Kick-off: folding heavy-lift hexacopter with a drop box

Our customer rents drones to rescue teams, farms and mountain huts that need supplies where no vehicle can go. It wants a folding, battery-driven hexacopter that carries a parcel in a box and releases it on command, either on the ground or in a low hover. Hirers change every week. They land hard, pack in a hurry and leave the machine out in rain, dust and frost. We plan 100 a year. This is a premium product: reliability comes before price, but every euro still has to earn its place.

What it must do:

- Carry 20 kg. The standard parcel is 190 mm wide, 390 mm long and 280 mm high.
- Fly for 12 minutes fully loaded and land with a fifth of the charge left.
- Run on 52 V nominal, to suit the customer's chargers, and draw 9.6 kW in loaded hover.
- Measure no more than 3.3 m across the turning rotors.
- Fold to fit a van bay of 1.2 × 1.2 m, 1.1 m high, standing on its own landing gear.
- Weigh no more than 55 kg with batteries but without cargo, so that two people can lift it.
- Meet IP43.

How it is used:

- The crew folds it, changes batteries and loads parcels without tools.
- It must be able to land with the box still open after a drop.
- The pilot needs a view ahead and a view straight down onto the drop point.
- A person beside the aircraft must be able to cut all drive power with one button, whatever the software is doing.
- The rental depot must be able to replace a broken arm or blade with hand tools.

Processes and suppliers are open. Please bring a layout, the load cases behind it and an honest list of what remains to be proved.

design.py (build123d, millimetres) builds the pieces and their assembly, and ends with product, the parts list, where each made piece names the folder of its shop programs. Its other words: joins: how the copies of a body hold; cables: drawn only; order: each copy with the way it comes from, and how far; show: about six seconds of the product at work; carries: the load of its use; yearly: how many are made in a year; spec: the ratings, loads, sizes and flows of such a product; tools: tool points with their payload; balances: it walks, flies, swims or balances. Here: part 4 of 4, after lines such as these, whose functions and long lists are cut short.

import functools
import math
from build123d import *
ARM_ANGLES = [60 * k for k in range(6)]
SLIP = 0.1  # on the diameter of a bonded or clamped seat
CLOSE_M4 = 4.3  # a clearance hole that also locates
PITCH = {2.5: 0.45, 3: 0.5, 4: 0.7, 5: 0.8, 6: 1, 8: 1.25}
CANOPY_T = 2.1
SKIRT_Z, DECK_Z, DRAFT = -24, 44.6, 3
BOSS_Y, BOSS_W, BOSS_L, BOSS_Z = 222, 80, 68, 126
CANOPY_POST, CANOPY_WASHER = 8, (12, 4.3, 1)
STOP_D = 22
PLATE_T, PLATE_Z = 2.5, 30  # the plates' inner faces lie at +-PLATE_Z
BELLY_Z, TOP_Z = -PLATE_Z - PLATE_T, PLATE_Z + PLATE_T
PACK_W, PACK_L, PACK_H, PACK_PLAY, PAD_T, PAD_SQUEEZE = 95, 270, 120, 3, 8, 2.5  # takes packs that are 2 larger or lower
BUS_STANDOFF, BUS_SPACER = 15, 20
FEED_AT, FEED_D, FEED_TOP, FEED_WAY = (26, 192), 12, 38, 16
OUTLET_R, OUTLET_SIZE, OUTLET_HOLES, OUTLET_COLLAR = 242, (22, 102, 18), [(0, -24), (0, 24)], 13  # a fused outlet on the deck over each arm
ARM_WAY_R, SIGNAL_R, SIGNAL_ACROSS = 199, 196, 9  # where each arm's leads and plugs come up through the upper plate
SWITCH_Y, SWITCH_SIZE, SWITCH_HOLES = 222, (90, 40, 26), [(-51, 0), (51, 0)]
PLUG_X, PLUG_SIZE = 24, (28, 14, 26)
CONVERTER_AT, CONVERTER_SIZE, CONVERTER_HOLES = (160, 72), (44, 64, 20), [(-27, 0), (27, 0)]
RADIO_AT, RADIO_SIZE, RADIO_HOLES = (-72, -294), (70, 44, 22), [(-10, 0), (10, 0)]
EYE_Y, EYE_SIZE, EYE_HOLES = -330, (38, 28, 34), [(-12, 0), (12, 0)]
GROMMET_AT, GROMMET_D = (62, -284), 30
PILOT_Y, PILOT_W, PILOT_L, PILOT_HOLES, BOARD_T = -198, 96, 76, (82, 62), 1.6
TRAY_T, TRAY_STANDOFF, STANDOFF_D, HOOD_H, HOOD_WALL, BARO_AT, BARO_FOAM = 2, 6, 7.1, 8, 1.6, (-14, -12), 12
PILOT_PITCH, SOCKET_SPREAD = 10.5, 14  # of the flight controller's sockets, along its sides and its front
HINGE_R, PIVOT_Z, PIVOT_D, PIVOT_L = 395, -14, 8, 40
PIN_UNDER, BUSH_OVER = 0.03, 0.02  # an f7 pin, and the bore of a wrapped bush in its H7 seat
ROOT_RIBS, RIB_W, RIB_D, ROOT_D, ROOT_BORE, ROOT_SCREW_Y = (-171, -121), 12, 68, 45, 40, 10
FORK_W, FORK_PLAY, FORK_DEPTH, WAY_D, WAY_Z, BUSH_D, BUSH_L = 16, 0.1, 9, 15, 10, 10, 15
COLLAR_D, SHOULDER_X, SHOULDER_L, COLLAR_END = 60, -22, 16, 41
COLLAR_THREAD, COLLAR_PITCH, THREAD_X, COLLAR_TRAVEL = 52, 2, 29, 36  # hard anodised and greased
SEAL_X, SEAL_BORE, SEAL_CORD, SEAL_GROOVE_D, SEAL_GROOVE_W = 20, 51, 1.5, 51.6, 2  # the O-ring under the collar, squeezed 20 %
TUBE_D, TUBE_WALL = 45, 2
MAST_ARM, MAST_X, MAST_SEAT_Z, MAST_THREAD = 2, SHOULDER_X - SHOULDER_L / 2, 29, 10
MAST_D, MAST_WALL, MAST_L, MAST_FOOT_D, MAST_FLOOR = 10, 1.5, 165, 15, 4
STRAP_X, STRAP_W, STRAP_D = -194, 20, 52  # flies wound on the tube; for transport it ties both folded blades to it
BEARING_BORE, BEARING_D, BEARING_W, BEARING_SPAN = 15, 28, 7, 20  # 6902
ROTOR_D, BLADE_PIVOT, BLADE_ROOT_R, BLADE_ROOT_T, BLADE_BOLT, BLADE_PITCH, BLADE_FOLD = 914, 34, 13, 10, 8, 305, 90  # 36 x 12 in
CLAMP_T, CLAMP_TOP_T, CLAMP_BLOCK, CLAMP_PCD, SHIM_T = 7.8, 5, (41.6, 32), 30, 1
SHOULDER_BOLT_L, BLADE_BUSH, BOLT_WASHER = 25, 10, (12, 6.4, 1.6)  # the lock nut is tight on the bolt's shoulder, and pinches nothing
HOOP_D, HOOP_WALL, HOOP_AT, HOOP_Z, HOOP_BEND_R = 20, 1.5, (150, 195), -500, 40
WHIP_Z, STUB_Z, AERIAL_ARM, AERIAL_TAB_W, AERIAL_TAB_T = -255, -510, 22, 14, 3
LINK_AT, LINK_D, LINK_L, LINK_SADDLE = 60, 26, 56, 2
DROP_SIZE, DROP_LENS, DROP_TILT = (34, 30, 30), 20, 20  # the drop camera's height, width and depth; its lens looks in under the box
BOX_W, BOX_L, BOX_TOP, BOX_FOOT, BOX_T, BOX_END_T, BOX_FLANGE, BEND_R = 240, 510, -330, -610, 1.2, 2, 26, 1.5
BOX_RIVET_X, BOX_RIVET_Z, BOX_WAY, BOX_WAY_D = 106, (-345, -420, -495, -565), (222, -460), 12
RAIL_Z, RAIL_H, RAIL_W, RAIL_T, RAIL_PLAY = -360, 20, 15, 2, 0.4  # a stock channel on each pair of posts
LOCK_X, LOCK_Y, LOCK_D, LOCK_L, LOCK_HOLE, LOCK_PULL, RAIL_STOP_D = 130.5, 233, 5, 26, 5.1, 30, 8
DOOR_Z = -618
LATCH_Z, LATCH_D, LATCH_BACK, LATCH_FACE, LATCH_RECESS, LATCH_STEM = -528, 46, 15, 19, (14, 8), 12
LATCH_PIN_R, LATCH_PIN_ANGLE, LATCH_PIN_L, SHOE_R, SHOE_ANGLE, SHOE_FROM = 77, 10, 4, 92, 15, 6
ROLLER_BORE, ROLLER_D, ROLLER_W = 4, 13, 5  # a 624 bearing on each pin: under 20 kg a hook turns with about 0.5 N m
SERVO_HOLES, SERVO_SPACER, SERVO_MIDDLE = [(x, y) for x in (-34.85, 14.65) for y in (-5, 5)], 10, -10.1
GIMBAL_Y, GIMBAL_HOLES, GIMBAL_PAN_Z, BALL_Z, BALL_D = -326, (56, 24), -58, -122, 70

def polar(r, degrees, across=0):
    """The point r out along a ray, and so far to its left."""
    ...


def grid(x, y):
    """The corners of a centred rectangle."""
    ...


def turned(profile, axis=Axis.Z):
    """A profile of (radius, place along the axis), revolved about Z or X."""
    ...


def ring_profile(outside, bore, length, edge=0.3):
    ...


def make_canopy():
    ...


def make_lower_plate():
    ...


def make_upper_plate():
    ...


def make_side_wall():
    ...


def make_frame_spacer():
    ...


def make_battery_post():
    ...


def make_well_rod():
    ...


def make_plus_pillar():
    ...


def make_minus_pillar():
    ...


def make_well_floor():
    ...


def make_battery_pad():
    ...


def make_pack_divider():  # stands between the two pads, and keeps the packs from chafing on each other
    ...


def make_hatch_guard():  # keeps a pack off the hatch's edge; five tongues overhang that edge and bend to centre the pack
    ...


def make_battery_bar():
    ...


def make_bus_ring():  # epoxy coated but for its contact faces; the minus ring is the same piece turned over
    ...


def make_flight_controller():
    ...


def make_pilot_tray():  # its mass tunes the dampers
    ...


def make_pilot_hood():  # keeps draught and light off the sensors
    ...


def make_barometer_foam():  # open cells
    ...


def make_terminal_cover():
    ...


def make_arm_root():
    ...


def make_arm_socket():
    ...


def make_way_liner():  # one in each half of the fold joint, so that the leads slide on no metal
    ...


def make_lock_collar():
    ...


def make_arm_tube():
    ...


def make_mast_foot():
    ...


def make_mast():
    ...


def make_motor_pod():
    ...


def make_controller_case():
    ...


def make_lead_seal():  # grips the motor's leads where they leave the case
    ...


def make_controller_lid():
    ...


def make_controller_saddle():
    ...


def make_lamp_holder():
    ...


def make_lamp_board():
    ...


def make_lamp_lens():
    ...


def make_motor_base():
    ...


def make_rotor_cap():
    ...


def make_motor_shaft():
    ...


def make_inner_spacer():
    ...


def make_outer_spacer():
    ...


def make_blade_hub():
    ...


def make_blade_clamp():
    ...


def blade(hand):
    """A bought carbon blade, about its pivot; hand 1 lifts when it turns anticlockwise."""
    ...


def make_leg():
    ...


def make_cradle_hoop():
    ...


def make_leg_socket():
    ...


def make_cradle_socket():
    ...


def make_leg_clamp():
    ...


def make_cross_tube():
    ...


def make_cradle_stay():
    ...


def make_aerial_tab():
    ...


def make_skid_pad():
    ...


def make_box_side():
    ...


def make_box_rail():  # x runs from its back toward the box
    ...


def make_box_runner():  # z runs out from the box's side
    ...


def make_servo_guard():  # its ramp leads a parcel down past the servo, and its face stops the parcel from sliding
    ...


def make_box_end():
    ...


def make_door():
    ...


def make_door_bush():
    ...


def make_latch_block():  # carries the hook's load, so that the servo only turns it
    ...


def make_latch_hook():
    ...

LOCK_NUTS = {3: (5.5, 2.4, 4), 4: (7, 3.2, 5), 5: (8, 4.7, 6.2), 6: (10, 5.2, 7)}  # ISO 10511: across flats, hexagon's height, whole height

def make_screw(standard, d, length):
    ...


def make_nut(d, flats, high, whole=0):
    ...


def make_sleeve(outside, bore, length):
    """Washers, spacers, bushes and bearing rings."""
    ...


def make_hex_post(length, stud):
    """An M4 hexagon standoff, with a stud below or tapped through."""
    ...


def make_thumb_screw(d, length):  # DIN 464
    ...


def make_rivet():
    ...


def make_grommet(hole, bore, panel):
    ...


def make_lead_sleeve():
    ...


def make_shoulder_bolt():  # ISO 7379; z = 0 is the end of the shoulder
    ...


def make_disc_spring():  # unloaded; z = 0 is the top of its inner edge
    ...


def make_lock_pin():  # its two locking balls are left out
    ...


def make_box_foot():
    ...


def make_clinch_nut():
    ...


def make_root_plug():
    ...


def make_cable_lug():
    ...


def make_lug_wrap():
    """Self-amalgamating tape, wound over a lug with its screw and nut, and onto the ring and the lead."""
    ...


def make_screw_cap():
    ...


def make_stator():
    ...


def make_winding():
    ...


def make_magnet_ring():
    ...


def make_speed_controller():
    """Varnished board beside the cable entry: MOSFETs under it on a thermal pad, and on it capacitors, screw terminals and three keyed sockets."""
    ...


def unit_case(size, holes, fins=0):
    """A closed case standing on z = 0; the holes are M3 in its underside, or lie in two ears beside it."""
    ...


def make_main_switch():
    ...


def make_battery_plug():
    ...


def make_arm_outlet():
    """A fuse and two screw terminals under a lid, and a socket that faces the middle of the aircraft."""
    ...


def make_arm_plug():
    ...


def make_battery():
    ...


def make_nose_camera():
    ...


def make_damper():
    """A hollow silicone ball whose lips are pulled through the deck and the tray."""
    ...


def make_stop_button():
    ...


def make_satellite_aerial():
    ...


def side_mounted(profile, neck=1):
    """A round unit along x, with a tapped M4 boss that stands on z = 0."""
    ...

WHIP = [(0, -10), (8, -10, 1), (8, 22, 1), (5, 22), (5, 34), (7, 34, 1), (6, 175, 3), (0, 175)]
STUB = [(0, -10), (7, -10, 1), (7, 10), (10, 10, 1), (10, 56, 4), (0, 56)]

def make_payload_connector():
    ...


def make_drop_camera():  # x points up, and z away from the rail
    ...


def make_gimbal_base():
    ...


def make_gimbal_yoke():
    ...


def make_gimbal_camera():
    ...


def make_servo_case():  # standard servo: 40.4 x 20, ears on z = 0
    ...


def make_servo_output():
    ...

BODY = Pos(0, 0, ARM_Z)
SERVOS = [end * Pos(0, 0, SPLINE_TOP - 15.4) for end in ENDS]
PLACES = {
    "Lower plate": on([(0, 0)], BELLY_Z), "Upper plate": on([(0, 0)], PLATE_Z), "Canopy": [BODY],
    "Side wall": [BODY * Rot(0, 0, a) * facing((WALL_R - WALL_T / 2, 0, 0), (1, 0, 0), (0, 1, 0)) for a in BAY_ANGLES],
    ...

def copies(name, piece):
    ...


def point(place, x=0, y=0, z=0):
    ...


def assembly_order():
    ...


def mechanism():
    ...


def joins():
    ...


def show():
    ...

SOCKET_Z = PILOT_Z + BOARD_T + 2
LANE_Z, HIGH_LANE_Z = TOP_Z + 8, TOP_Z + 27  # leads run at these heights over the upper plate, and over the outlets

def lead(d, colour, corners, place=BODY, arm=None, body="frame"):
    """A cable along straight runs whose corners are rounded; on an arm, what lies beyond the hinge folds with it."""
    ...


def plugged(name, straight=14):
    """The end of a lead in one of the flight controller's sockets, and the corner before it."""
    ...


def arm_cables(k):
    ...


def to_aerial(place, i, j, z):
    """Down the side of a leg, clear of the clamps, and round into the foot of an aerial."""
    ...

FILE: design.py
def cables():
    found = [cable for k in range(6) for cable in arm_cables(k)]
    switch_top, plug_z = TOP_Z + SWITCH_SIZE[2], TOP_Z + SWITCH_SIZE[2] + PLUG_SIZE[2] - 9
    for s in (1, -1):
        for colour, x in (("red", s * PLUG_X + 6), ("black", s * PLUG_X - 6)):
            found.append(lead(9, colour, [(x, PACK_L / 2, plug_z), (x, PACK_L / 2 + 14, plug_z), (x, 175, plug_z - 12), (x, SWITCH_Y - 21, plug_z), (x, SWITCH_Y - PLUG_SIZE[1] / 2, plug_z)]))
        x, y = s * CONVERTER_AT[0], CONVERTER_AT[1] + CONVERTER_SIZE[1] / 2
        found.append(lead(4, "black", [(s * SWITCH_SIZE[0] / 2, SWITCH_Y + 8, SOCKET_Z), (s * 62, SWITCH_Y + 8, SOCKET_Z), (s * 105, SWITCH_Y - 32, HIGH_LANE_Z), (x, y + 32, LANE_Z + 2), (x, y, LANE_Z)]))
    loop = [(0, 0, BOSS_Z - 28), (0, 0, 85), (0, 38, 85), (55, 38, 70), (55, 72, 52), (-55, 72, 52), (-55, 36, 72), (0, 36, 72), (0, 0, 72), (0, 0, switch_top)]
    found.append(lead(4, "black", [(x, BOSS_Y + y, z) for x, y, z in loop]))  # long enough to lift the canopy and reach the plug at the switch
    outlet = lambda s, x=0: [(s * CONVERTER_AT[0] + x, CONVERTER_AT[1] - CONVERTER_SIZE[1] / 2 - out, LANE_Z) for out in (0, 20)]
    found.append(lead(4, "black", [*outlet(1), (128, -30, LANE_Z), (128, -120, HIGH_LANE_Z), (100, PILOT_Y, HIGH_LANE_Z), *plugged("J1")[::-1]]))
    found.append(lead(3.5, "grey", [*plugged("J8", 55), (103, 145, SOCKET_Z), (66, 180, SOCKET_Z - 6), (62, SWITCH_Y - 8, LANE_Z + 4), (SWITCH_SIZE[0] / 2, SWITCH_Y - 8, LANE_Z + 4)]))
    in_root = [(HINGE_R + MAST_X, 0, MAST_SEAT_Z + MAST_FLOOR + MAST_L), (HINGE_R + MAST_X, 0, 12), (HINGE_R - 165, -6, 13), (SIGNAL_R, -SIGNAL_ACROSS, 13), (SIGNAL_R, -SIGNAL_ACROSS, HIGH_LANE_Z + 4)]
    found.append(lead(3, "black", [*[Vector(p).rotate(Axis.Z, ARM_ANGLES[MAST_ARM]) for p in in_root], (-116, 135, HIGH_LANE_Z), (-116, -100, HIGH_LANE_Z), *plugged("J9", 62)[::-1]]))
    radio = lambda y, z: (RADIO_AT[0] + RADIO_SIZE[0] / 2, RADIO_AT[1] + y, z - PLATE_Z)
    found.append(lead(4, "black", [*plugged("J11", 40), (-SOCKET_SPREAD, *radio(18, 16)[1:]), radio(18, 16)]))
    found.append(lead(2.5, "black", [(-10, EYE_Y + EYE_SIZE[1] / 2, 14 - PLATE_Z), (-10, *radio(-12, 14)[1:]), radio(-12, 14)]))

    def belly(k, above, below):
        """Down through the belly grommet, as the k-th of eight leads."""
        return [Vector(*GROMMET_AT, z) + polar(7, 360 * k / 8) for z in (above, below)]

    found.append(lead(4, "black", [*plugged("J12", 30), *belly(4, SOCKET_Z - 24, -62), (50, GIMBAL_Y, -66), (22, GIMBAL_Y, -72)]))
    found.append(lead(4, "black", [radio(-7, 21), *belly(5, -9, -78), (45, GIMBAL_Y, -79), (22, GIMBAL_Y, -79)]))  # video
    eye = -(HOOP_AT[0] + HOOP_D / 2 - LINK_SADDLE + DROP_SIZE[2] / 2)
    found.append(lead(4, "black", [radio(-14, 10), *belly(6, -20, -52), (-122, -215, -60), (-122, -150, -110), (-168, -LINK_AT - 30, -300), (eye, -LINK_AT, HOOP_Z + 90), (eye, -LINK_AT, HOOP_Z + DROP_SIZE[0] / 2)]))  # drop camera
    link = lambda y, z: (HOOP_AT[0] + HOOP_D / 2 + LINK_D / 2 + 1, LINK_AT + y, HOOP_Z + z)
    hanging = lambda y: [(122, -215 + y, -60), (122, -150 + y, -110), (168, LINK_AT - 30 + y, -300), link(y, 90), link(y, LINK_L / 2)]
    whip, front, rear = (to_aerial(PLACES[name][n], 1, j, z) for name, n, j, z in (("Whip aerial", 0, -1, WHIP_Z), ("Stub aerial", 0, -1, STUB_Z), ("Stub aerial", 1, 1, STUB_Z)))
    for k, way in enumerate(([(104, -240, -48), (118, -168, -48), (190, -168, -48), *whip], [*hanging(-9)[:3], link(-20, 45), *front[2:]], [(100, -240, -44), (112, -150, -44), (170, 130, -44), (205, 190, -48), *rear])):
        found.append(lead(3, "black", [radio(10 - 5 * k, 16), *belly(k, -14, -48), *way]))
    found.append(lead(3.5, "black", [*plugged("J10", 18), (-62, -262, SOCKET_Z - 12), (20, -272, 20), *belly(3, 10, -56), *hanging(-3)]))
    round_front = lambda x: [(x - 128, -30, LANE_Z), (x - 128, -120, HIGH_LANE_Z + 4), (x - 100, -205, HIGH_LANE_Z + 4), (x - 60, -268 + x, HIGH_LANE_Z)]
    found.append(lead(4, "black", [*outlet(-1), *round_front(0), (20, -282, 26), *belly(7, 14, -64), *hanging(3)]))
    found.append(lead(3, "black", [*outlet(-1, 6), *round_front(6), (0, -262, HIGH_LANE_Z), *plugged("J13", 10)[::-1]]))
    for j, servo in zip((-1, 1), SERVOS):
        y, z, inlet = j * BOX_WAY[0], BOX_WAY[1], lambda out: (BODY.inverse() * servo * Pos(10.1 + out, 0, -22.7)).position
        outside = [link(-10, 3.2 * j - 20), link(-45, 3.2 * j - 20), (165, 0, z + 3.2 * j), (133, 0, z + 3.2 * j), (133, y, z)]
        inside = [(95, y, z), (60, y, LATCH_Z + 24), *[(-60, y, LATCH_Z + 24)] * (j > 0), inlet(50), inlet(0)]
        found.append(lead(3, "black", outside + inside, body="box"))
    return found


# ======== The product
AL5, AL6, AL7 = "aluminium 5052-H32", "aluminium 6061-T6", "aluminium 7075-T6"
BLACK, POWDER, EPOXY = "black anodised", "#24272b paint", "#b8501e paint"

# Screws without a lock nut, but for the thumb screws, and the posts, the plugs and the mast are set with thread-locking compound, which the joins leave out
# Screws across tubes work in shear, and are only drawn snug.
SCREWS = {
    "Root screw": "ISO7380 M5x12",
    "Spacer screw": "ISO7380 M4x12",
    "Rod screw": "ISO7380 M3x10",
    "Post screw": "ISO7380 M5x12",
    "Standoff screw": "ISO7380 M4x8",
    "Lug screw": "ISO7380 M5x12",
    "Pillar screw": "ISO7380 M5x10",
    "Unit screw": "ISO7380 M3x8",
    "Outlet screw": "ISO7380 M3x8",
    "Board screw": "ISO7380 M4x16",
    "Arm bolt": "ISO4762 M4x55",
    "Controller screw": "ISO4762 M3x30",
    "Pod screw": "ISO4762 M4x16",
    "Clocking screw": "ISO7380 M4x12",
    "Lamp screw": "ISO7380 M2.5x8",
    "Motor screw": "ISO4762 M4x10",
    "Shaft screw": "ISO7380 M6x12",
    "Hub screw": "ISO4762 M4x30",
    "Leg screw": "ISO4762 M4x12",
    "Leg bolt": "ISO4762 M5x40",
    "Clamp screw": "ISO4762 M5x20",
    "Cradle screw": "ISO4762 M6x16",
    "Cradle bolt": "ISO4762 M5x35",
    "Stay bolt": "ISO4762 M5x30",
    "Aerial screw": "ISO4762 M4x8",
    "Connector screw": "ISO4762 M4x25",
    "Box bolt": "ISO7380 M5x30",
    "Stop screw": "ISO7380 M4x30",
    "Runner screw": "ISO7380 M4x12",
    "Guard screw": "ISO7380 M4x10",
    "Foot screw": "ISO7380 M4x12",
    "Roller screw": "ISO7380 M4x10",
    "Door bolt": "ISO7380 M5x16",
    "Latch screw": "ISO4762 M3x25",
    "Servo screw": "ISO7380 M3x30",
    "Gimbal screw": "ISO4762 M4x10",
}
NUTS = {"Lug nut": 5, "Arm nut": 4, "Leg nut": 5, "Cradle nut": 5, "Stay nut": 5, "Box nut": 5, "Door nut": 5, "Servo nut": 3,
        "Blade nut": 6, "Stop nut": 4, "Guard nut": 4, "Foot nut": 4}


def screws(name):
    standard, size = SCREWS[name].split(" M")
    return copies(name, make_screw(standard, *map(float, size.split("x"))))


def nuts(name):
    return copies(name, make_nut(NUTS[name], *LOCK_NUTS[NUTS[name]]))


def thread(d, start, end, at=(0, 0), male=False, pitch=None):
    return {"male": male, "d": d, "pitch": pitch or PITCH[d], "from": [*at, start], "to": [*at, end]}


def underneath(holes):
    return [thread(3, 0, 7, at) for at in holes]


def made(folder, material, finish, **more):
    return {"folder": folder, "material": material, "finish": finish, **more}


def unit(name, material, finish, grams, threads=None, **more):
    return {"bought": name, "material": material, "finish": finish, "grams": grams, **({"threads": threads} if threads else {}), **more}


def collar_thread(male, end):
    return [{"male": male, "d": COLLAR_THREAD, "pitch": COLLAR_PITCH, "from": [THREAD_X, 0, 0], "to": [end, 0, 0]}]


if __name__ == "__main__":
    leg_clamp = make_leg_clamp()
    assembly = Compound(children=[
        *copies("Canopy", make_canopy()),  # Canopy
        *copies("Lower plate", make_lower_plate()),  # Lower plate
        *copies("Upper plate", make_upper_plate()),  # Upper plate
        *copies("Side wall", make_side_wall()),  # Side wall
        *copies("Frame spacer", make_frame_spacer()),  # Frame spacer
        *copies("Well rod", make_well_rod()),  # Well rod
        *copies("Well floor", make_well_floor()),  # Well floor
        *copies("Battery pad", make_battery_pad()),  # Battery pad
        *copies("Pack divider", make_pack_divider()),  # Pack divider
        *copies("Hatch guard", make_hatch_guard()),  # Hatch guard
        *copies("Battery post", make_battery_post()),  # Battery post
        *copies("Battery bar", make_battery_bar()),  # Battery bar
        *copies("Bus ring", make_bus_ring()),  # Bus ring
        *copies("Plus pillar", make_plus_pillar()),  # Plus pillar
        *copies("Minus pillar", make_minus_pillar()),  # Minus pillar
        *copies("Flight controller", make_flight_controller()),  # Flight controller
        *copies("Pilot tray", make_pilot_tray()),  # Pilot tray
        *copies("Pilot hood", make_pilot_hood()),  # Pilot hood
        *copies("Barometer foam", make_barometer_foam()),  # Barometer foam
        *copies("Terminal cover", make_terminal_cover()),  # Terminal cover
        *copies("Mast foot", make_mast_foot()),  # Mast foot
        *copies("Mast", make_mast()),  # Mast
        *copies("Arm root", make_arm_root()),  # Arm root
        *copies("Arm socket", make_arm_socket()),  # Arm socket
        *copies("Way liner", make_way_liner()),  # Way liner
        *copies("Lock collar", make_lock_collar()),  # Lock collar
        *copies("Arm tube", make_arm_tube()),  # Arm tube
        *copies("Controller case", make_controller_case()),  # Controller case
        *copies("Controller lid", make_controller_lid()),  # Controller lid
        *copies("Controller saddle", make_controller_saddle()),  # Controller saddle
        *copies("Lead seal", make_lead_seal()),  # Lead seal
        *copies("Motor pod", make_motor_pod()),  # Motor pod
        *copies("Lamp holder", make_lamp_holder()),  # Lamp holder
        *copies("Lamp board", make_lamp_board()),  # Lamp board
        *copies("Lamp lens", make_lamp_lens()),  # Lamp lens
        *copies("Motor base", make_motor_base()),  # Motor base
        *copies("Outer spacer", make_outer_spacer()),  # Outer spacer
        *copies("Inner spacer", make_inner_spacer()),  # Inner spacer
        *copies("Rotor cap", make_rotor_cap()),  # Rotor cap
        *copies("Motor shaft", make_motor_shaft()),  # Motor shaft
        *copies("Blade hub", make_blade_hub()),  # Blade hub
        *copies("Blade clamp", make_blade_clamp()),  # Blade clamp
        *copies("Leg", make_leg()),  # Leg
        *copies("Leg socket", make_leg_socket()),  # Leg socket
        *copies("Skid pad", make_skid_pad()),  # Skid pad
        *copies("Leg clamp", leg_clamp),  # Leg clamp
        *copies("Aerial clamp", leg_clamp),  # Aerial clamp
        *copies("Cross tube", make_cross_tube()),  # Cross tube
        *copies("Cradle hoop", make_cradle_hoop()),  # Cradle hoop
        *copies("Cradle socket", make_cradle_socket()),  # Cradle socket
        *copies("Cradle stay", make_cradle_stay()),  # Cradle stay
        *copies("Aerial tab", make_aerial_tab()),  # Aerial tab
        *copies("Box side", make_box_side()),  # Box side
        *copies("Box end", make_box_end()),  # Box end
        *copies("Box rail", make_box_rail()),  # Box rail
        *copies("Box runner", make_box_runner()),  # Box runner
        *copies("Servo guard", make_servo_guard()),  # Servo guard
        *copies("Door", make_door()),  # Door
        *copies("Door bush", make_door_bush()),  # Door bush
        *copies("Latch block", make_latch_block()),  # Latch block
        *copies("Latch hook", make_latch_hook()),  # Latch hook
        *copies("Canopy post", make_hex_post(CANOPY_POST, 8)),  # Canopy post
        *copies("Canopy screw", make_thumb_screw(4, 10)),  # Canopy screw
        *copies("Canopy washer", make_sleeve(*CANOPY_WASHER)),  # Canopy washer
        *copies("Retaining washer", make_sleeve(CANOPY_WASHER[0], 4, DECK_Z - CANOPY_T - TOP_Z - CANOPY_POST)),  # Retaining washer
        *copies("Bus standoff", make_hex_post(BUS_STANDOFF, 0)),  # Bus standoff
        *copies("Bus spacer", make_hex_post(BUS_SPACER, 8)),  # Bus spacer
        *copies("Thumb screw", make_thumb_screw(5, 12)),  # Thumb screw
        *copies("Cable lug", make_cable_lug()),  # Cable lug
        *copies("Lug wrap", make_lug_wrap()),  # Lug wrap
        *copies("Screw cap", make_screw_cap()),  # Screw cap
        *copies("Arm outlet", make_arm_outlet()),  # Arm outlet
        *copies("Arm plug", make_arm_plug()),  # Arm plug
        *copies("Battery", make_battery()),  # Battery
        *copies("Battery plug", make_battery_plug()),  # Battery plug
        *copies("Main switch", make_main_switch()),  # Main switch
        *copies("Avionics converter", unit_case(CONVERTER_SIZE, CONVERTER_HOLES, 7)),  # Avionics converter
        *copies("Servo converter", unit_case(CONVERTER_SIZE, CONVERTER_HOLES, 7)),  # Servo converter
        *copies("Radio", unit_case(RADIO_SIZE, RADIO_HOLES, 12)),  # Radio
        *copies("Nose camera", make_nose_camera()),  # Nose camera
        *copies("Drop camera", make_drop_camera()),  # Drop camera
        *copies("Damper", make_damper()),  # Damper
        *copies("Plate grommet", make_grommet(GROMMET_D, 24, PLATE_T)),  # Plate grommet
        *copies("Pillar grommet", make_grommet(FEED_WAY, FEED_D, PLATE_T)),  # Pillar grommet
        *copies("Tray standoff", make_sleeve(STANDOFF_D, 4, TRAY_STANDOFF)),  # Tray standoff
        *copies("Box grommet", make_grommet(BOX_WAY_D, 8, BOX_T)),  # Box grommet
        *copies("Stop button", make_stop_button()),  # Stop button
        *copies("Button nut", make_nut(STOP_D, 26, 3)),  # Button nut
        *copies("Clinch nut", make_clinch_nut()),  # Clinch nut
        *copies("Root plug", make_root_plug()),  # Root plug
        *copies("Satellite aerial", make_satellite_aerial()),  # Satellite aerial
        *copies("Pivot pin", turned(ring_profile(PIVOT_D - PIN_UNDER, 0, PIVOT_L, 0.8))),  # Pivot pin
        *copies("Pivot bush", make_sleeve(BUSH_D, PIVOT_D + BUSH_OVER, BUSH_L)),  # Pivot bush
        *copies("Collar seal", Torus((SEAL_BORE + SEAL_CORD) / 2, SEAL_CORD / 2)),  # Collar seal
        *copies("Lead sleeve", make_lead_sleeve()),  # Lead sleeve
        *copies("Speed controller", make_speed_controller()),  # Speed controller
        *copies("Stator", make_stator()),  # Stator
        *copies("Winding", make_winding()),  # Winding
        *copies("Magnet ring", make_magnet_ring()),  # Magnet ring
        *copies("Bearing outer ring", make_sleeve(BEARING_D, 19.7, BEARING_W)),  # Bearing outer ring
        *copies("Bearing inner ring", make_sleeve(19.2, BEARING_BORE, BEARING_W)),  # Bearing inner ring
        *copies("Shaft washer", make_sleeve(18, 6.4, 1.6)),  # Shaft washer
        *copies("Blade CCW", blade(1)),  # Blade CCW
        *copies("Blade CW", blade(-1)),  # Blade CW
        *copies("Blade washer", make_sleeve(22, BLADE_BOLT + SLIP, SHIM_T)),  # Blade washer
        *copies("Blade bush", make_sleeve(BLADE_BUSH, BLADE_BOLT + BUSH_OVER, BLADE_ROOT_T)),  # Blade bush
        *copies("Blade spring", make_disc_spring()),  # Blade spring
        *copies("Blade bolt", make_shoulder_bolt()),  # Blade bolt
        *copies("Blade nut washer", make_sleeve(*BOLT_WASHER)),  # Blade nut washer
        *copies("Blade strap", make_sleeve(STRAP_D, TUBE_D, STRAP_W)),  # Blade strap
        *copies("Whip aerial", side_mounted(WHIP)),  # Whip aerial
        *copies("Stub aerial", side_mounted(STUB)),  # Stub aerial
        *copies("Payload connector", make_payload_connector()),  # Payload connector
        *copies("Box rivet", make_rivet()),  # Box rivet
        *copies("Box spacer", make_sleeve(RAIL_STOP_D, CLOSE_M4, RAIL_H - 2 * RAIL_T)),  # Box spacer
        *copies("Lock pin", make_lock_pin()),  # Lock pin
        *copies("Box foot", make_box_foot()),  # Box foot
        *copies("Servo spacer", make_sleeve(6, 3.2, SERVO_SPACER)),  # Servo spacer
        *copies("Latch pin", make_sleeve(STANDOFF_D, 4, LATCH_PIN_L)),  # Latch pin
        *copies("Roller inner ring", make_sleeve(6.9, ROLLER_BORE, ROLLER_W)),  # Roller inner ring
        *copies("Roller outer ring", make_sleeve(ROLLER_D, 7.4, ROLLER_W)),  # Roller outer ring
        *copies("Servo case", make_servo_case()),  # Servo case
        *copies("Servo output", make_servo_output()),  # Servo output
        *copies("Gimbal base", make_gimbal_base()),  # Gimbal base
        *copies("Gimbal yoke", make_gimbal_yoke()),  # Gimbal yoke
        *copies("Gimbal camera", make_gimbal_camera()),  # Gimbal camera
        *copies("Camera window", turned(ring_profile(44, 0, 2.5))),  # Camera window
        *screws("Root screw"),  # Root screw
        *screws("Spacer screw"),  # Spacer screw
        *screws("Rod screw"),  # Rod screw
        *screws("Post screw"),  # Post screw
        *screws("Standoff screw"),  # Standoff screw
        *screws("Lug screw"),  # Lug screw
        *screws("Pillar screw"),  # Pillar screw
        *screws("Unit screw"),  # Unit screw
        *screws("Outlet screw"),  # Outlet screw
        *screws("Board screw"),  # Board screw
        *screws("Arm bolt"),  # Arm bolt
        *screws("Controller screw"),  # Controller screw
        *screws("Pod screw"),  # Pod screw
        *screws("Clocking screw"),  # Clocking screw
        *screws("Lamp screw"),  # Lamp screw
        *screws("Motor screw"),  # Motor screw
        *screws("Shaft screw"),  # Shaft screw
        *screws("Hub screw"),  # Hub screw
        *screws("Leg screw"),  # Leg screw
        *screws("Leg bolt"),  # Leg bolt
        *screws("Clamp screw"),  # Clamp screw
        *screws("Cradle screw"),  # Cradle screw
        *screws("Cradle bolt"),  # Cradle bolt
        *screws("Stay bolt"),  # Stay bolt
        *screws("Aerial screw"),  # Aerial screw
        *screws("Connector screw"),  # Connector screw
        *screws("Box bolt"),  # Box bolt
        *screws("Stop screw"),  # Stop screw
        *screws("Runner screw"),  # Runner screw
        *screws("Guard screw"),  # Guard screw
        *screws("Foot screw"),  # Foot screw
        *screws("Roller screw"),  # Roller screw
        *screws("Door bolt"),  # Door bolt
        *screws("Latch screw"),  # Latch screw
        *screws("Servo screw"),  # Servo screw
        *screws("Gimbal screw"),  # Gimbal screw
        *nuts("Lug nut"),  # Lug nut
        *nuts("Arm nut"),  # Arm nut
        *nuts("Leg nut"),  # Leg nut
        *nuts("Cradle nut"),  # Cradle nut
        *nuts("Stay nut"),  # Stay nut
        *nuts("Box nut"),  # Box nut
        *nuts("Door nut"),  # Door nut
        *nuts("Servo nut"),  # Servo nut
        *nuts("Blade nut"),  # Blade nut
        *nuts("Stop nut"),  # Stop nut
        *nuts("Guard nut"),  # Guard nut
        *nuts("Foot nut"),  # Foot nut
    ])

product = {
    "name": "Heavy-lift folding hexacopter with drop box",
    "yearly": 100,
    "pieces": {
        "Canopy": made("canopy", "ASA", "#f7980f paint"),
        "Lower plate": made("lower_plate", AL7, BLACK),
        "Upper plate": made("upper_plate", AL7, BLACK),
        "Side wall": made("side_wall", AL5, BLACK),
        "Frame spacer": made("frame_spacer", AL6, "red anodised"),
        "Well rod": made("well_rod", AL6, BLACK),
        "Well floor": made("well_floor", AL5, BLACK),
        "Battery pad": made("battery_pad", "foam", "black foam"),
        "Pack divider": made("pack_divider", "foam", "black foam"),
        "Hatch guard": made("hatch_guard", "rubber EPDM", "black rubber"),
        "Battery post": made("battery_post", AL6, BLACK),
        "Battery bar": made("battery_bar", AL6, BLACK),
        "Bus ring": made("bus_ring", "copper", EPOXY),
        "Plus pillar": made("plus_pillar", "copper", EPOXY),
        "Minus pillar": made("minus_pillar", "copper", EPOXY),
        "Flight controller": made("flight_controller", "FR4", "green"),
        "Pilot tray": made("pilot_tray", "mild steel S235", "zinc steel"),
        "Pilot hood": made("pilot_hood", "PA12", "dark grey plastic"),
        "Barometer foam": made("barometer_foam", "foam", "black foam"),
        "Terminal cover": made("terminal_cover", "PA12", "dark grey plastic"),
        "Mast foot": made("mast_foot", AL7, BLACK, threads=[thread(MAST_THREAD, -2, -10, male=True, pitch=1)]),
        "Mast": made("mast", AL6, BLACK),
        "Arm root": made("arm_root", AL7, BLACK, threads=[thread(MAST_THREAD, MAST_SEAT_Z, ROOT_BORE / 2, (MAST_X, 0), pitch=1)]),
        "Arm socket": made("arm_socket", AL7, BLACK, threads=collar_thread(True, COLLAR_END + COLLAR_TRAVEL - 1)),
        "Way liner": made("way_liner", "acetal (POM)", "black plastic"),
        "Lock collar": made("lock_collar", AL6, BLACK, threads=collar_thread(False, COLLAR_END)),
        "Arm tube": made("arm_tube", AL6, BLACK),
        "Controller case": made("controller_case", AL6, BLACK),
        "Controller lid": made("controller_lid", AL6, BLACK),
        "Controller saddle": made("controller_saddle", AL6, BLACK),
        "Lead seal": made("lead_seal", "rubber EPDM", "black rubber"),
        "Motor pod": made("motor_pod", "aluminium 6063-T6", BLACK),
        "Lamp holder": made("lamp_holder", AL6, BLACK),
        "Lamp board": made("lamp_board", "FR4", "white"),
        "Lamp lens": made("lamp_lens", "acrylic", "#e3e6b0 plastic"),
        "Motor base": made("motor_base", AL6, BLACK),
        "Outer spacer": made("outer_spacer", AL6, "aluminium"),
        "Inner spacer": made("inner_spacer", "stainless steel 303", "stainless steel"),
        "Rotor cap": made("rotor_cap", AL6, BLACK),
        "Motor shaft": made("motor_shaft", "stainless steel 303", "stainless steel"),
        "Blade hub": made("blade_hub", AL7, BLACK),
        "Blade clamp": made("blade_clamp", AL7, BLACK),
        "Leg": made("leg", AL6, BLACK),
        "Leg socket": made("leg_socket", AL6, BLACK),
        "Skid pad": made("skid_pad", "rubber EPDM", "black rubber"),
        "Leg clamp": made("leg_clamp", AL6, BLACK),
        "Aerial clamp": made("leg_clamp", AL6, "aluminium"),
        "Cross tube": made("cross_tube", AL6, BLACK),
        "Cradle hoop": made("cradle_hoop", AL6, BLACK),
        "Cradle socket": made("cradle_socket", AL6, BLACK),
        "Cradle stay": made("cradle_stay", AL6, BLACK),
        "Aerial tab": made("aerial_tab", AL6, "aluminium"),
        "Box side": made("box_side", AL5, POWDER),
        "Box end": made("box_end", AL5, POWDER),
        "Box rail": made("box_rail", "aluminium 6063-T6", BLACK),
        "Box runner": made("box_runner", "acetal (POM)", "black plastic"),
        "Servo guard": made("servo_guard", AL5, POWDER),
        "Door": made("door", AL5, POWDER),
        "Door bush": made("door_bush", "stainless steel 303", "stainless steel"),
        "Latch block": made("latch_block", "acetal (POM)", "white plastic"),
        "Latch hook": made("latch_hook", AL7, "aluminium"),
        "Canopy post": unit("male-female hexagon standoff M4 x 8 + 8", "brass", "nickel", 3.2, [thread(4, 0, -8, male=True), thread(4, CANOPY_POST, 2)]),
        "Canopy screw": unit("knurled thumb screw M4 x 10, with collar, head 16 x 9.5", "stainless steel 303", "stainless steel", 8.5, [thread(4, 0, -10, male=True)]),
        "Canopy washer": unit("wide nylon washer 4.3 x 12 x 1", "PA6", "white plastic", 0.1),
        "Retaining washer": unit("rubber retaining washer 12 x 2, grips an M4 thread", "rubber EPDM", "black rubber", 0.25),  # keeps the thumb screw in the canopy
        "Bus standoff": unit("hexagon standoff M4 x 15, nylon", "PA6", "white plastic", 0.5, [thread(4, 0, BUS_STANDOFF)]),
        "Bus spacer": unit("male-female hexagon standoff M4 x 20 + 8, nylon", "PA6", "white plastic", 0.9, [thread(4, 0, -8, male=True), thread(4, BUS_SPACER, BUS_SPACER - 10)]),
        "Thumb screw": unit("knurled thumb screw M5 x 12, with collar, head 20 x 11.5", "stainless steel 303", "stainless steel", 15.7, [thread(5, 0, -12, male=True)]),
        "Cable lug": unit("tubular cable lug 8 mm2, M5", "copper", "tin", 4),
        "Lug wrap": unit("self-amalgamating silicone insulating tape 19 x 0.5, 0.4 m", "silicone rubber", "black rubber", 4.5),
        "Screw cap": unit("self-adhesive insulating cap 14 x 4.5", "PVC", "black plastic", 0.6),
        "Arm outlet": unit("fused power outlet with MIDI fuse 70 V 100 A, keyed XT120 socket and screw terminals under a lid", "PA6", "black plastic", 48, underneath(OUTLET_HOLES)),
        "Arm plug": unit("keyed power plug XT120 with cap, 60 A, 120 A peak", "PA6", "yellow plastic", 8),
        "Battery": unit("lithium battery pack 14S, 51.8 V 28 Ah, 300 A, with protection board, fuse and thermistor", "ABS", "dark grey plastic", 7200),
        "Battery plug": unit("anti-spark battery plug QS8, 300 A peak", "PA6", "yellow plastic", 25),
        "Main switch": unit("solid-state main switch 80 V 300 A, 600 A peak, with precharge, current sensor, input for a latching button and fused outlets", "aluminium", "black anodised", 260),
        "Avionics converter": unit("potted DC-DC converter 18-75 V to 12 V, 5 A", "aluminium", "aluminium", 85),
        "Servo converter": unit("potted DC-DC converter 18-75 V to 7.4 V, 8 A", "aluminium", "aluminium", 85),
        "Radio": unit("control, telemetry and video radio with three Ethernet camera inputs, 12 V 1 A", "aluminium", "black anodised", 90, underneath(RADIO_HOLES)),
        "Nose camera": unit("pilot's camera, 12 V 0.2 A", "ABS", "black plastic", 40, underneath(EYE_HOLES)),
        "Damper": unit("pull-through silicone ball damper 14 x 12, 0.7 N/mm, for 50 g", "silicone rubber", "blue rubber", 0.9, flexible=True),
        "Tray standoff": {"bought": "STANDOFF M4x6"},
        "Plate grommet": unit("rubber grommet for a 30 mm hole", "rubber EPDM", "black rubber", 3.5, flexible=True),
        "Pillar grommet": unit("rubber grommet for a 16 mm hole", "rubber EPDM", "black rubber", 1, flexible=True),
        "Box grommet": unit("rubber grommet for a 12 mm hole", "rubber EPDM", "black rubber", 0.6, flexible=True),
        "Stop button": unit("latching stop button 22 mm with guard ring, 2 NC, IP67", "PA6", "black plastic", 35, [thread(STOP_D, 0, -14, male=True, pitch=1)]),
        "Button nut": unit("panel nut M22 x 1", "brass", "nickel", 5, [thread(STOP_D, 0, 3, pitch=1)]),
        "Clinch nut": {"bought": "CLINCH M3"},
        "Root plug": unit("taper screw plug DIN906 M10x1, stainless, hexagon socket 5", "stainless steel 304", "blackened steel", 3.9, [{**thread(MAST_THREAD, 0, -8, male=True, pitch=1), "taper": "1:16"}]),
        "Satellite aerial": unit("satellite receiver with compass, 5 V 0.15 A", "ABS", "black plastic", 45),
        "Pivot pin": unit("hardened and ground pin 8 f7 x 40, stainless C1", "stainless steel 420", "stainless steel", 15.6),
        "Pivot bush": unit("wrapped composite bush 8 x 10 x 15", "bronze", "bronze", 3),
        "Collar seal": {"bought": "ORING 51x1.5", "material": "rubber EPDM"},
        "Lead sleeve": unit("rubber lead-through sleeve with lip, 24 x 20 x 9", "rubber EPDM", "black rubber", 1.8),
        "Speed controller": unit("sensorless field-oriented speed controller board, 80 V 120 A, varnished, screw terminals, PWM input, thermistor input, telemetry, 12 V lamp outlet", "FR4", "dark green", 95),
        "Stator": unit("frameless outrunner motor 9022, 100 KV, 58 V 120 A, with a thermistor in the winding", "electrical steel M270-35A", "steel", 350),
        "Winding": unit("frameless outrunner motor 9022, 100 KV, 58 V 120 A, with a thermistor in the winding", "copper", "copper", 205),
        "Magnet ring": unit("frameless outrunner motor 9022, 100 KV, 58 V 120 A, with a thermistor in the winding", "steel", "black paint", 265),
        "Bearing outer ring": {"bought": "BEARING 6902"},
        "Bearing inner ring": {"bought": "BEARING 6902"},
        "Shaft washer": unit("large washer ISO7093 M6, 18 x 1.6", "stainless steel 304", "stainless steel", 2.8),
        "Blade CCW": unit("folding carbon propeller blade 36 x 12 in, anticlockwise", "carbon fibre", "#5b5e66 plastic", 115),
        "Blade CW": unit("folding carbon propeller blade 36 x 12 in, clockwise", "carbon fibre", "#5b5e66 plastic", 115),
        "Blade washer": unit("acetal friction washer 8.1 x 22 x 1", "acetal (POM)", "black plastic", 0.5),
        "Blade bush": unit("wrapped composite bush 8 x 10 x 10", "bronze", "bronze", 2.1),
        "Blade spring": unit("disc spring DIN 2093 C, 16 x 8.2 x 0.4, 154 N, stainless", "stainless steel 301", "stainless steel", 0.47, flexible=True),
        "Blade bolt": unit("shoulder screw 8 x 25, M6, ISO 7379, 12.9, zinc flake coated", "alloy steel 12.9", "blackened steel", 17, [thread(6, -2.6, -11, male=True)]),
        "Blade nut washer": {"bought": "ISO7089 M6", "material": "stainless steel 304"},
        "Blade strap": unit("hook-and-loop strap 20 x 500", "fabric", "#5e2a2e fabric", 7),
        "Whip aerial": unit("whip aerial 900 MHz, side mount", "ABS", "black plastic", 35, [thread(4, 0, 8)]),
        "Stub aerial": unit("stub aerial 2.4 GHz, side mount", "ABS", "black plastic", 20, [thread(4, 0, 8)]),
        "Drop camera": unit("sealed wide-angle camera, side mount, 12 V 0.2 A", "ABS", "black plastic", 40, [thread(4, LINK_SADDLE, 8)]),
        "Payload connector": unit("sealed in-line connector, 8 poles, keyed", "PA6", "black plastic", 35, [thread(4, LINK_SADDLE, 8)]),
        "Box rivet": unit("blind rivet 4 x 8, dome, aluminium, grip 3 to 5", "aluminium", "black paint", 0.7, set=True),
        "Box spacer": unit("aluminium round spacer M4 x 16, plain, outside 8", "aluminium", "black anodised", 1.5),
        "Lock pin": unit("stainless quick-release pin 5 mm for a stack of 20, with push button and locking balls", "stainless steel 304", "black plastic", 11.1),
        "Box foot": unit("rubber foot 20 x 15, screw hole M4, 9 kg", "rubber", "black rubber", 4.8),
        "Servo spacer": unit("aluminium round spacer M3 x 10, plain, outside 6", "aluminium", "aluminium", 0.5),
        "Latch pin": {"bought": "STANDOFF M4x4"},
        "Roller inner ring": {"bought": "BEARING 624", "material": "stainless steel 440C"},
        "Roller outer ring": {"bought": "BEARING 624", "material": "stainless steel 440C"},
        "Servo case": unit("waterproof digital servo 40 x 20, 270 deg, 3.2 N m, 7.4 V 4 A", "PA6-GF30", "black plastic", 63.8),
        "Servo output": unit("waterproof digital servo 40 x 20, 270 deg, 3.2 N m, 7.4 V 4 A", "brass", "brass", 1.2, [thread(3, 15.4, 10)]),
        "Gimbal base": unit("gimbal camera with pan and tilt servo motors, brushless, 12 V 1 A", "aluminium", "black plastic", 110, [thread(4, 0, -8, at) for at in grid(*GIMBAL_HOLES)]),
        "Gimbal yoke": unit("gimbal camera with pan and tilt servo motors, brushless, 12 V 1 A", "aluminium", "black plastic", 100),
        "Gimbal camera": unit("gimbal camera with pan and tilt servo motors, brushless, 12 V 1 A", "ABS", "black plastic", 170),
        "Camera window": unit("gimbal camera with pan and tilt servo motors, brushless, 12 V 1 A", "glass", "#4a2c3c plastic", 9),
        **{name: {"bought": size, "material": "stainless steel 304", "finish": "blackened steel"} for name, size in SCREWS.items()},
        **{name: {"bought": f"ISO10511 M{size}", "material": "stainless steel 304"} for name, size in NUTS.items()},
    },
    **mechanism(),
    "joins": joins(),
    "order": assembly_order(),
    "cables": cables(),
    "show": show(),
    "balances": True,
    "tools": [{"on": "Box side-1", "at": point(BODY, 0, 0, DOOR_Z + 100), "payload_kg": 20}],
    "carries": [{"on": ["Door-1", "Door-2"], "newtons": 200}],
    "spec": {"grams": 44000, "volts": 52, "watts": 9600, "ip": 43},
}
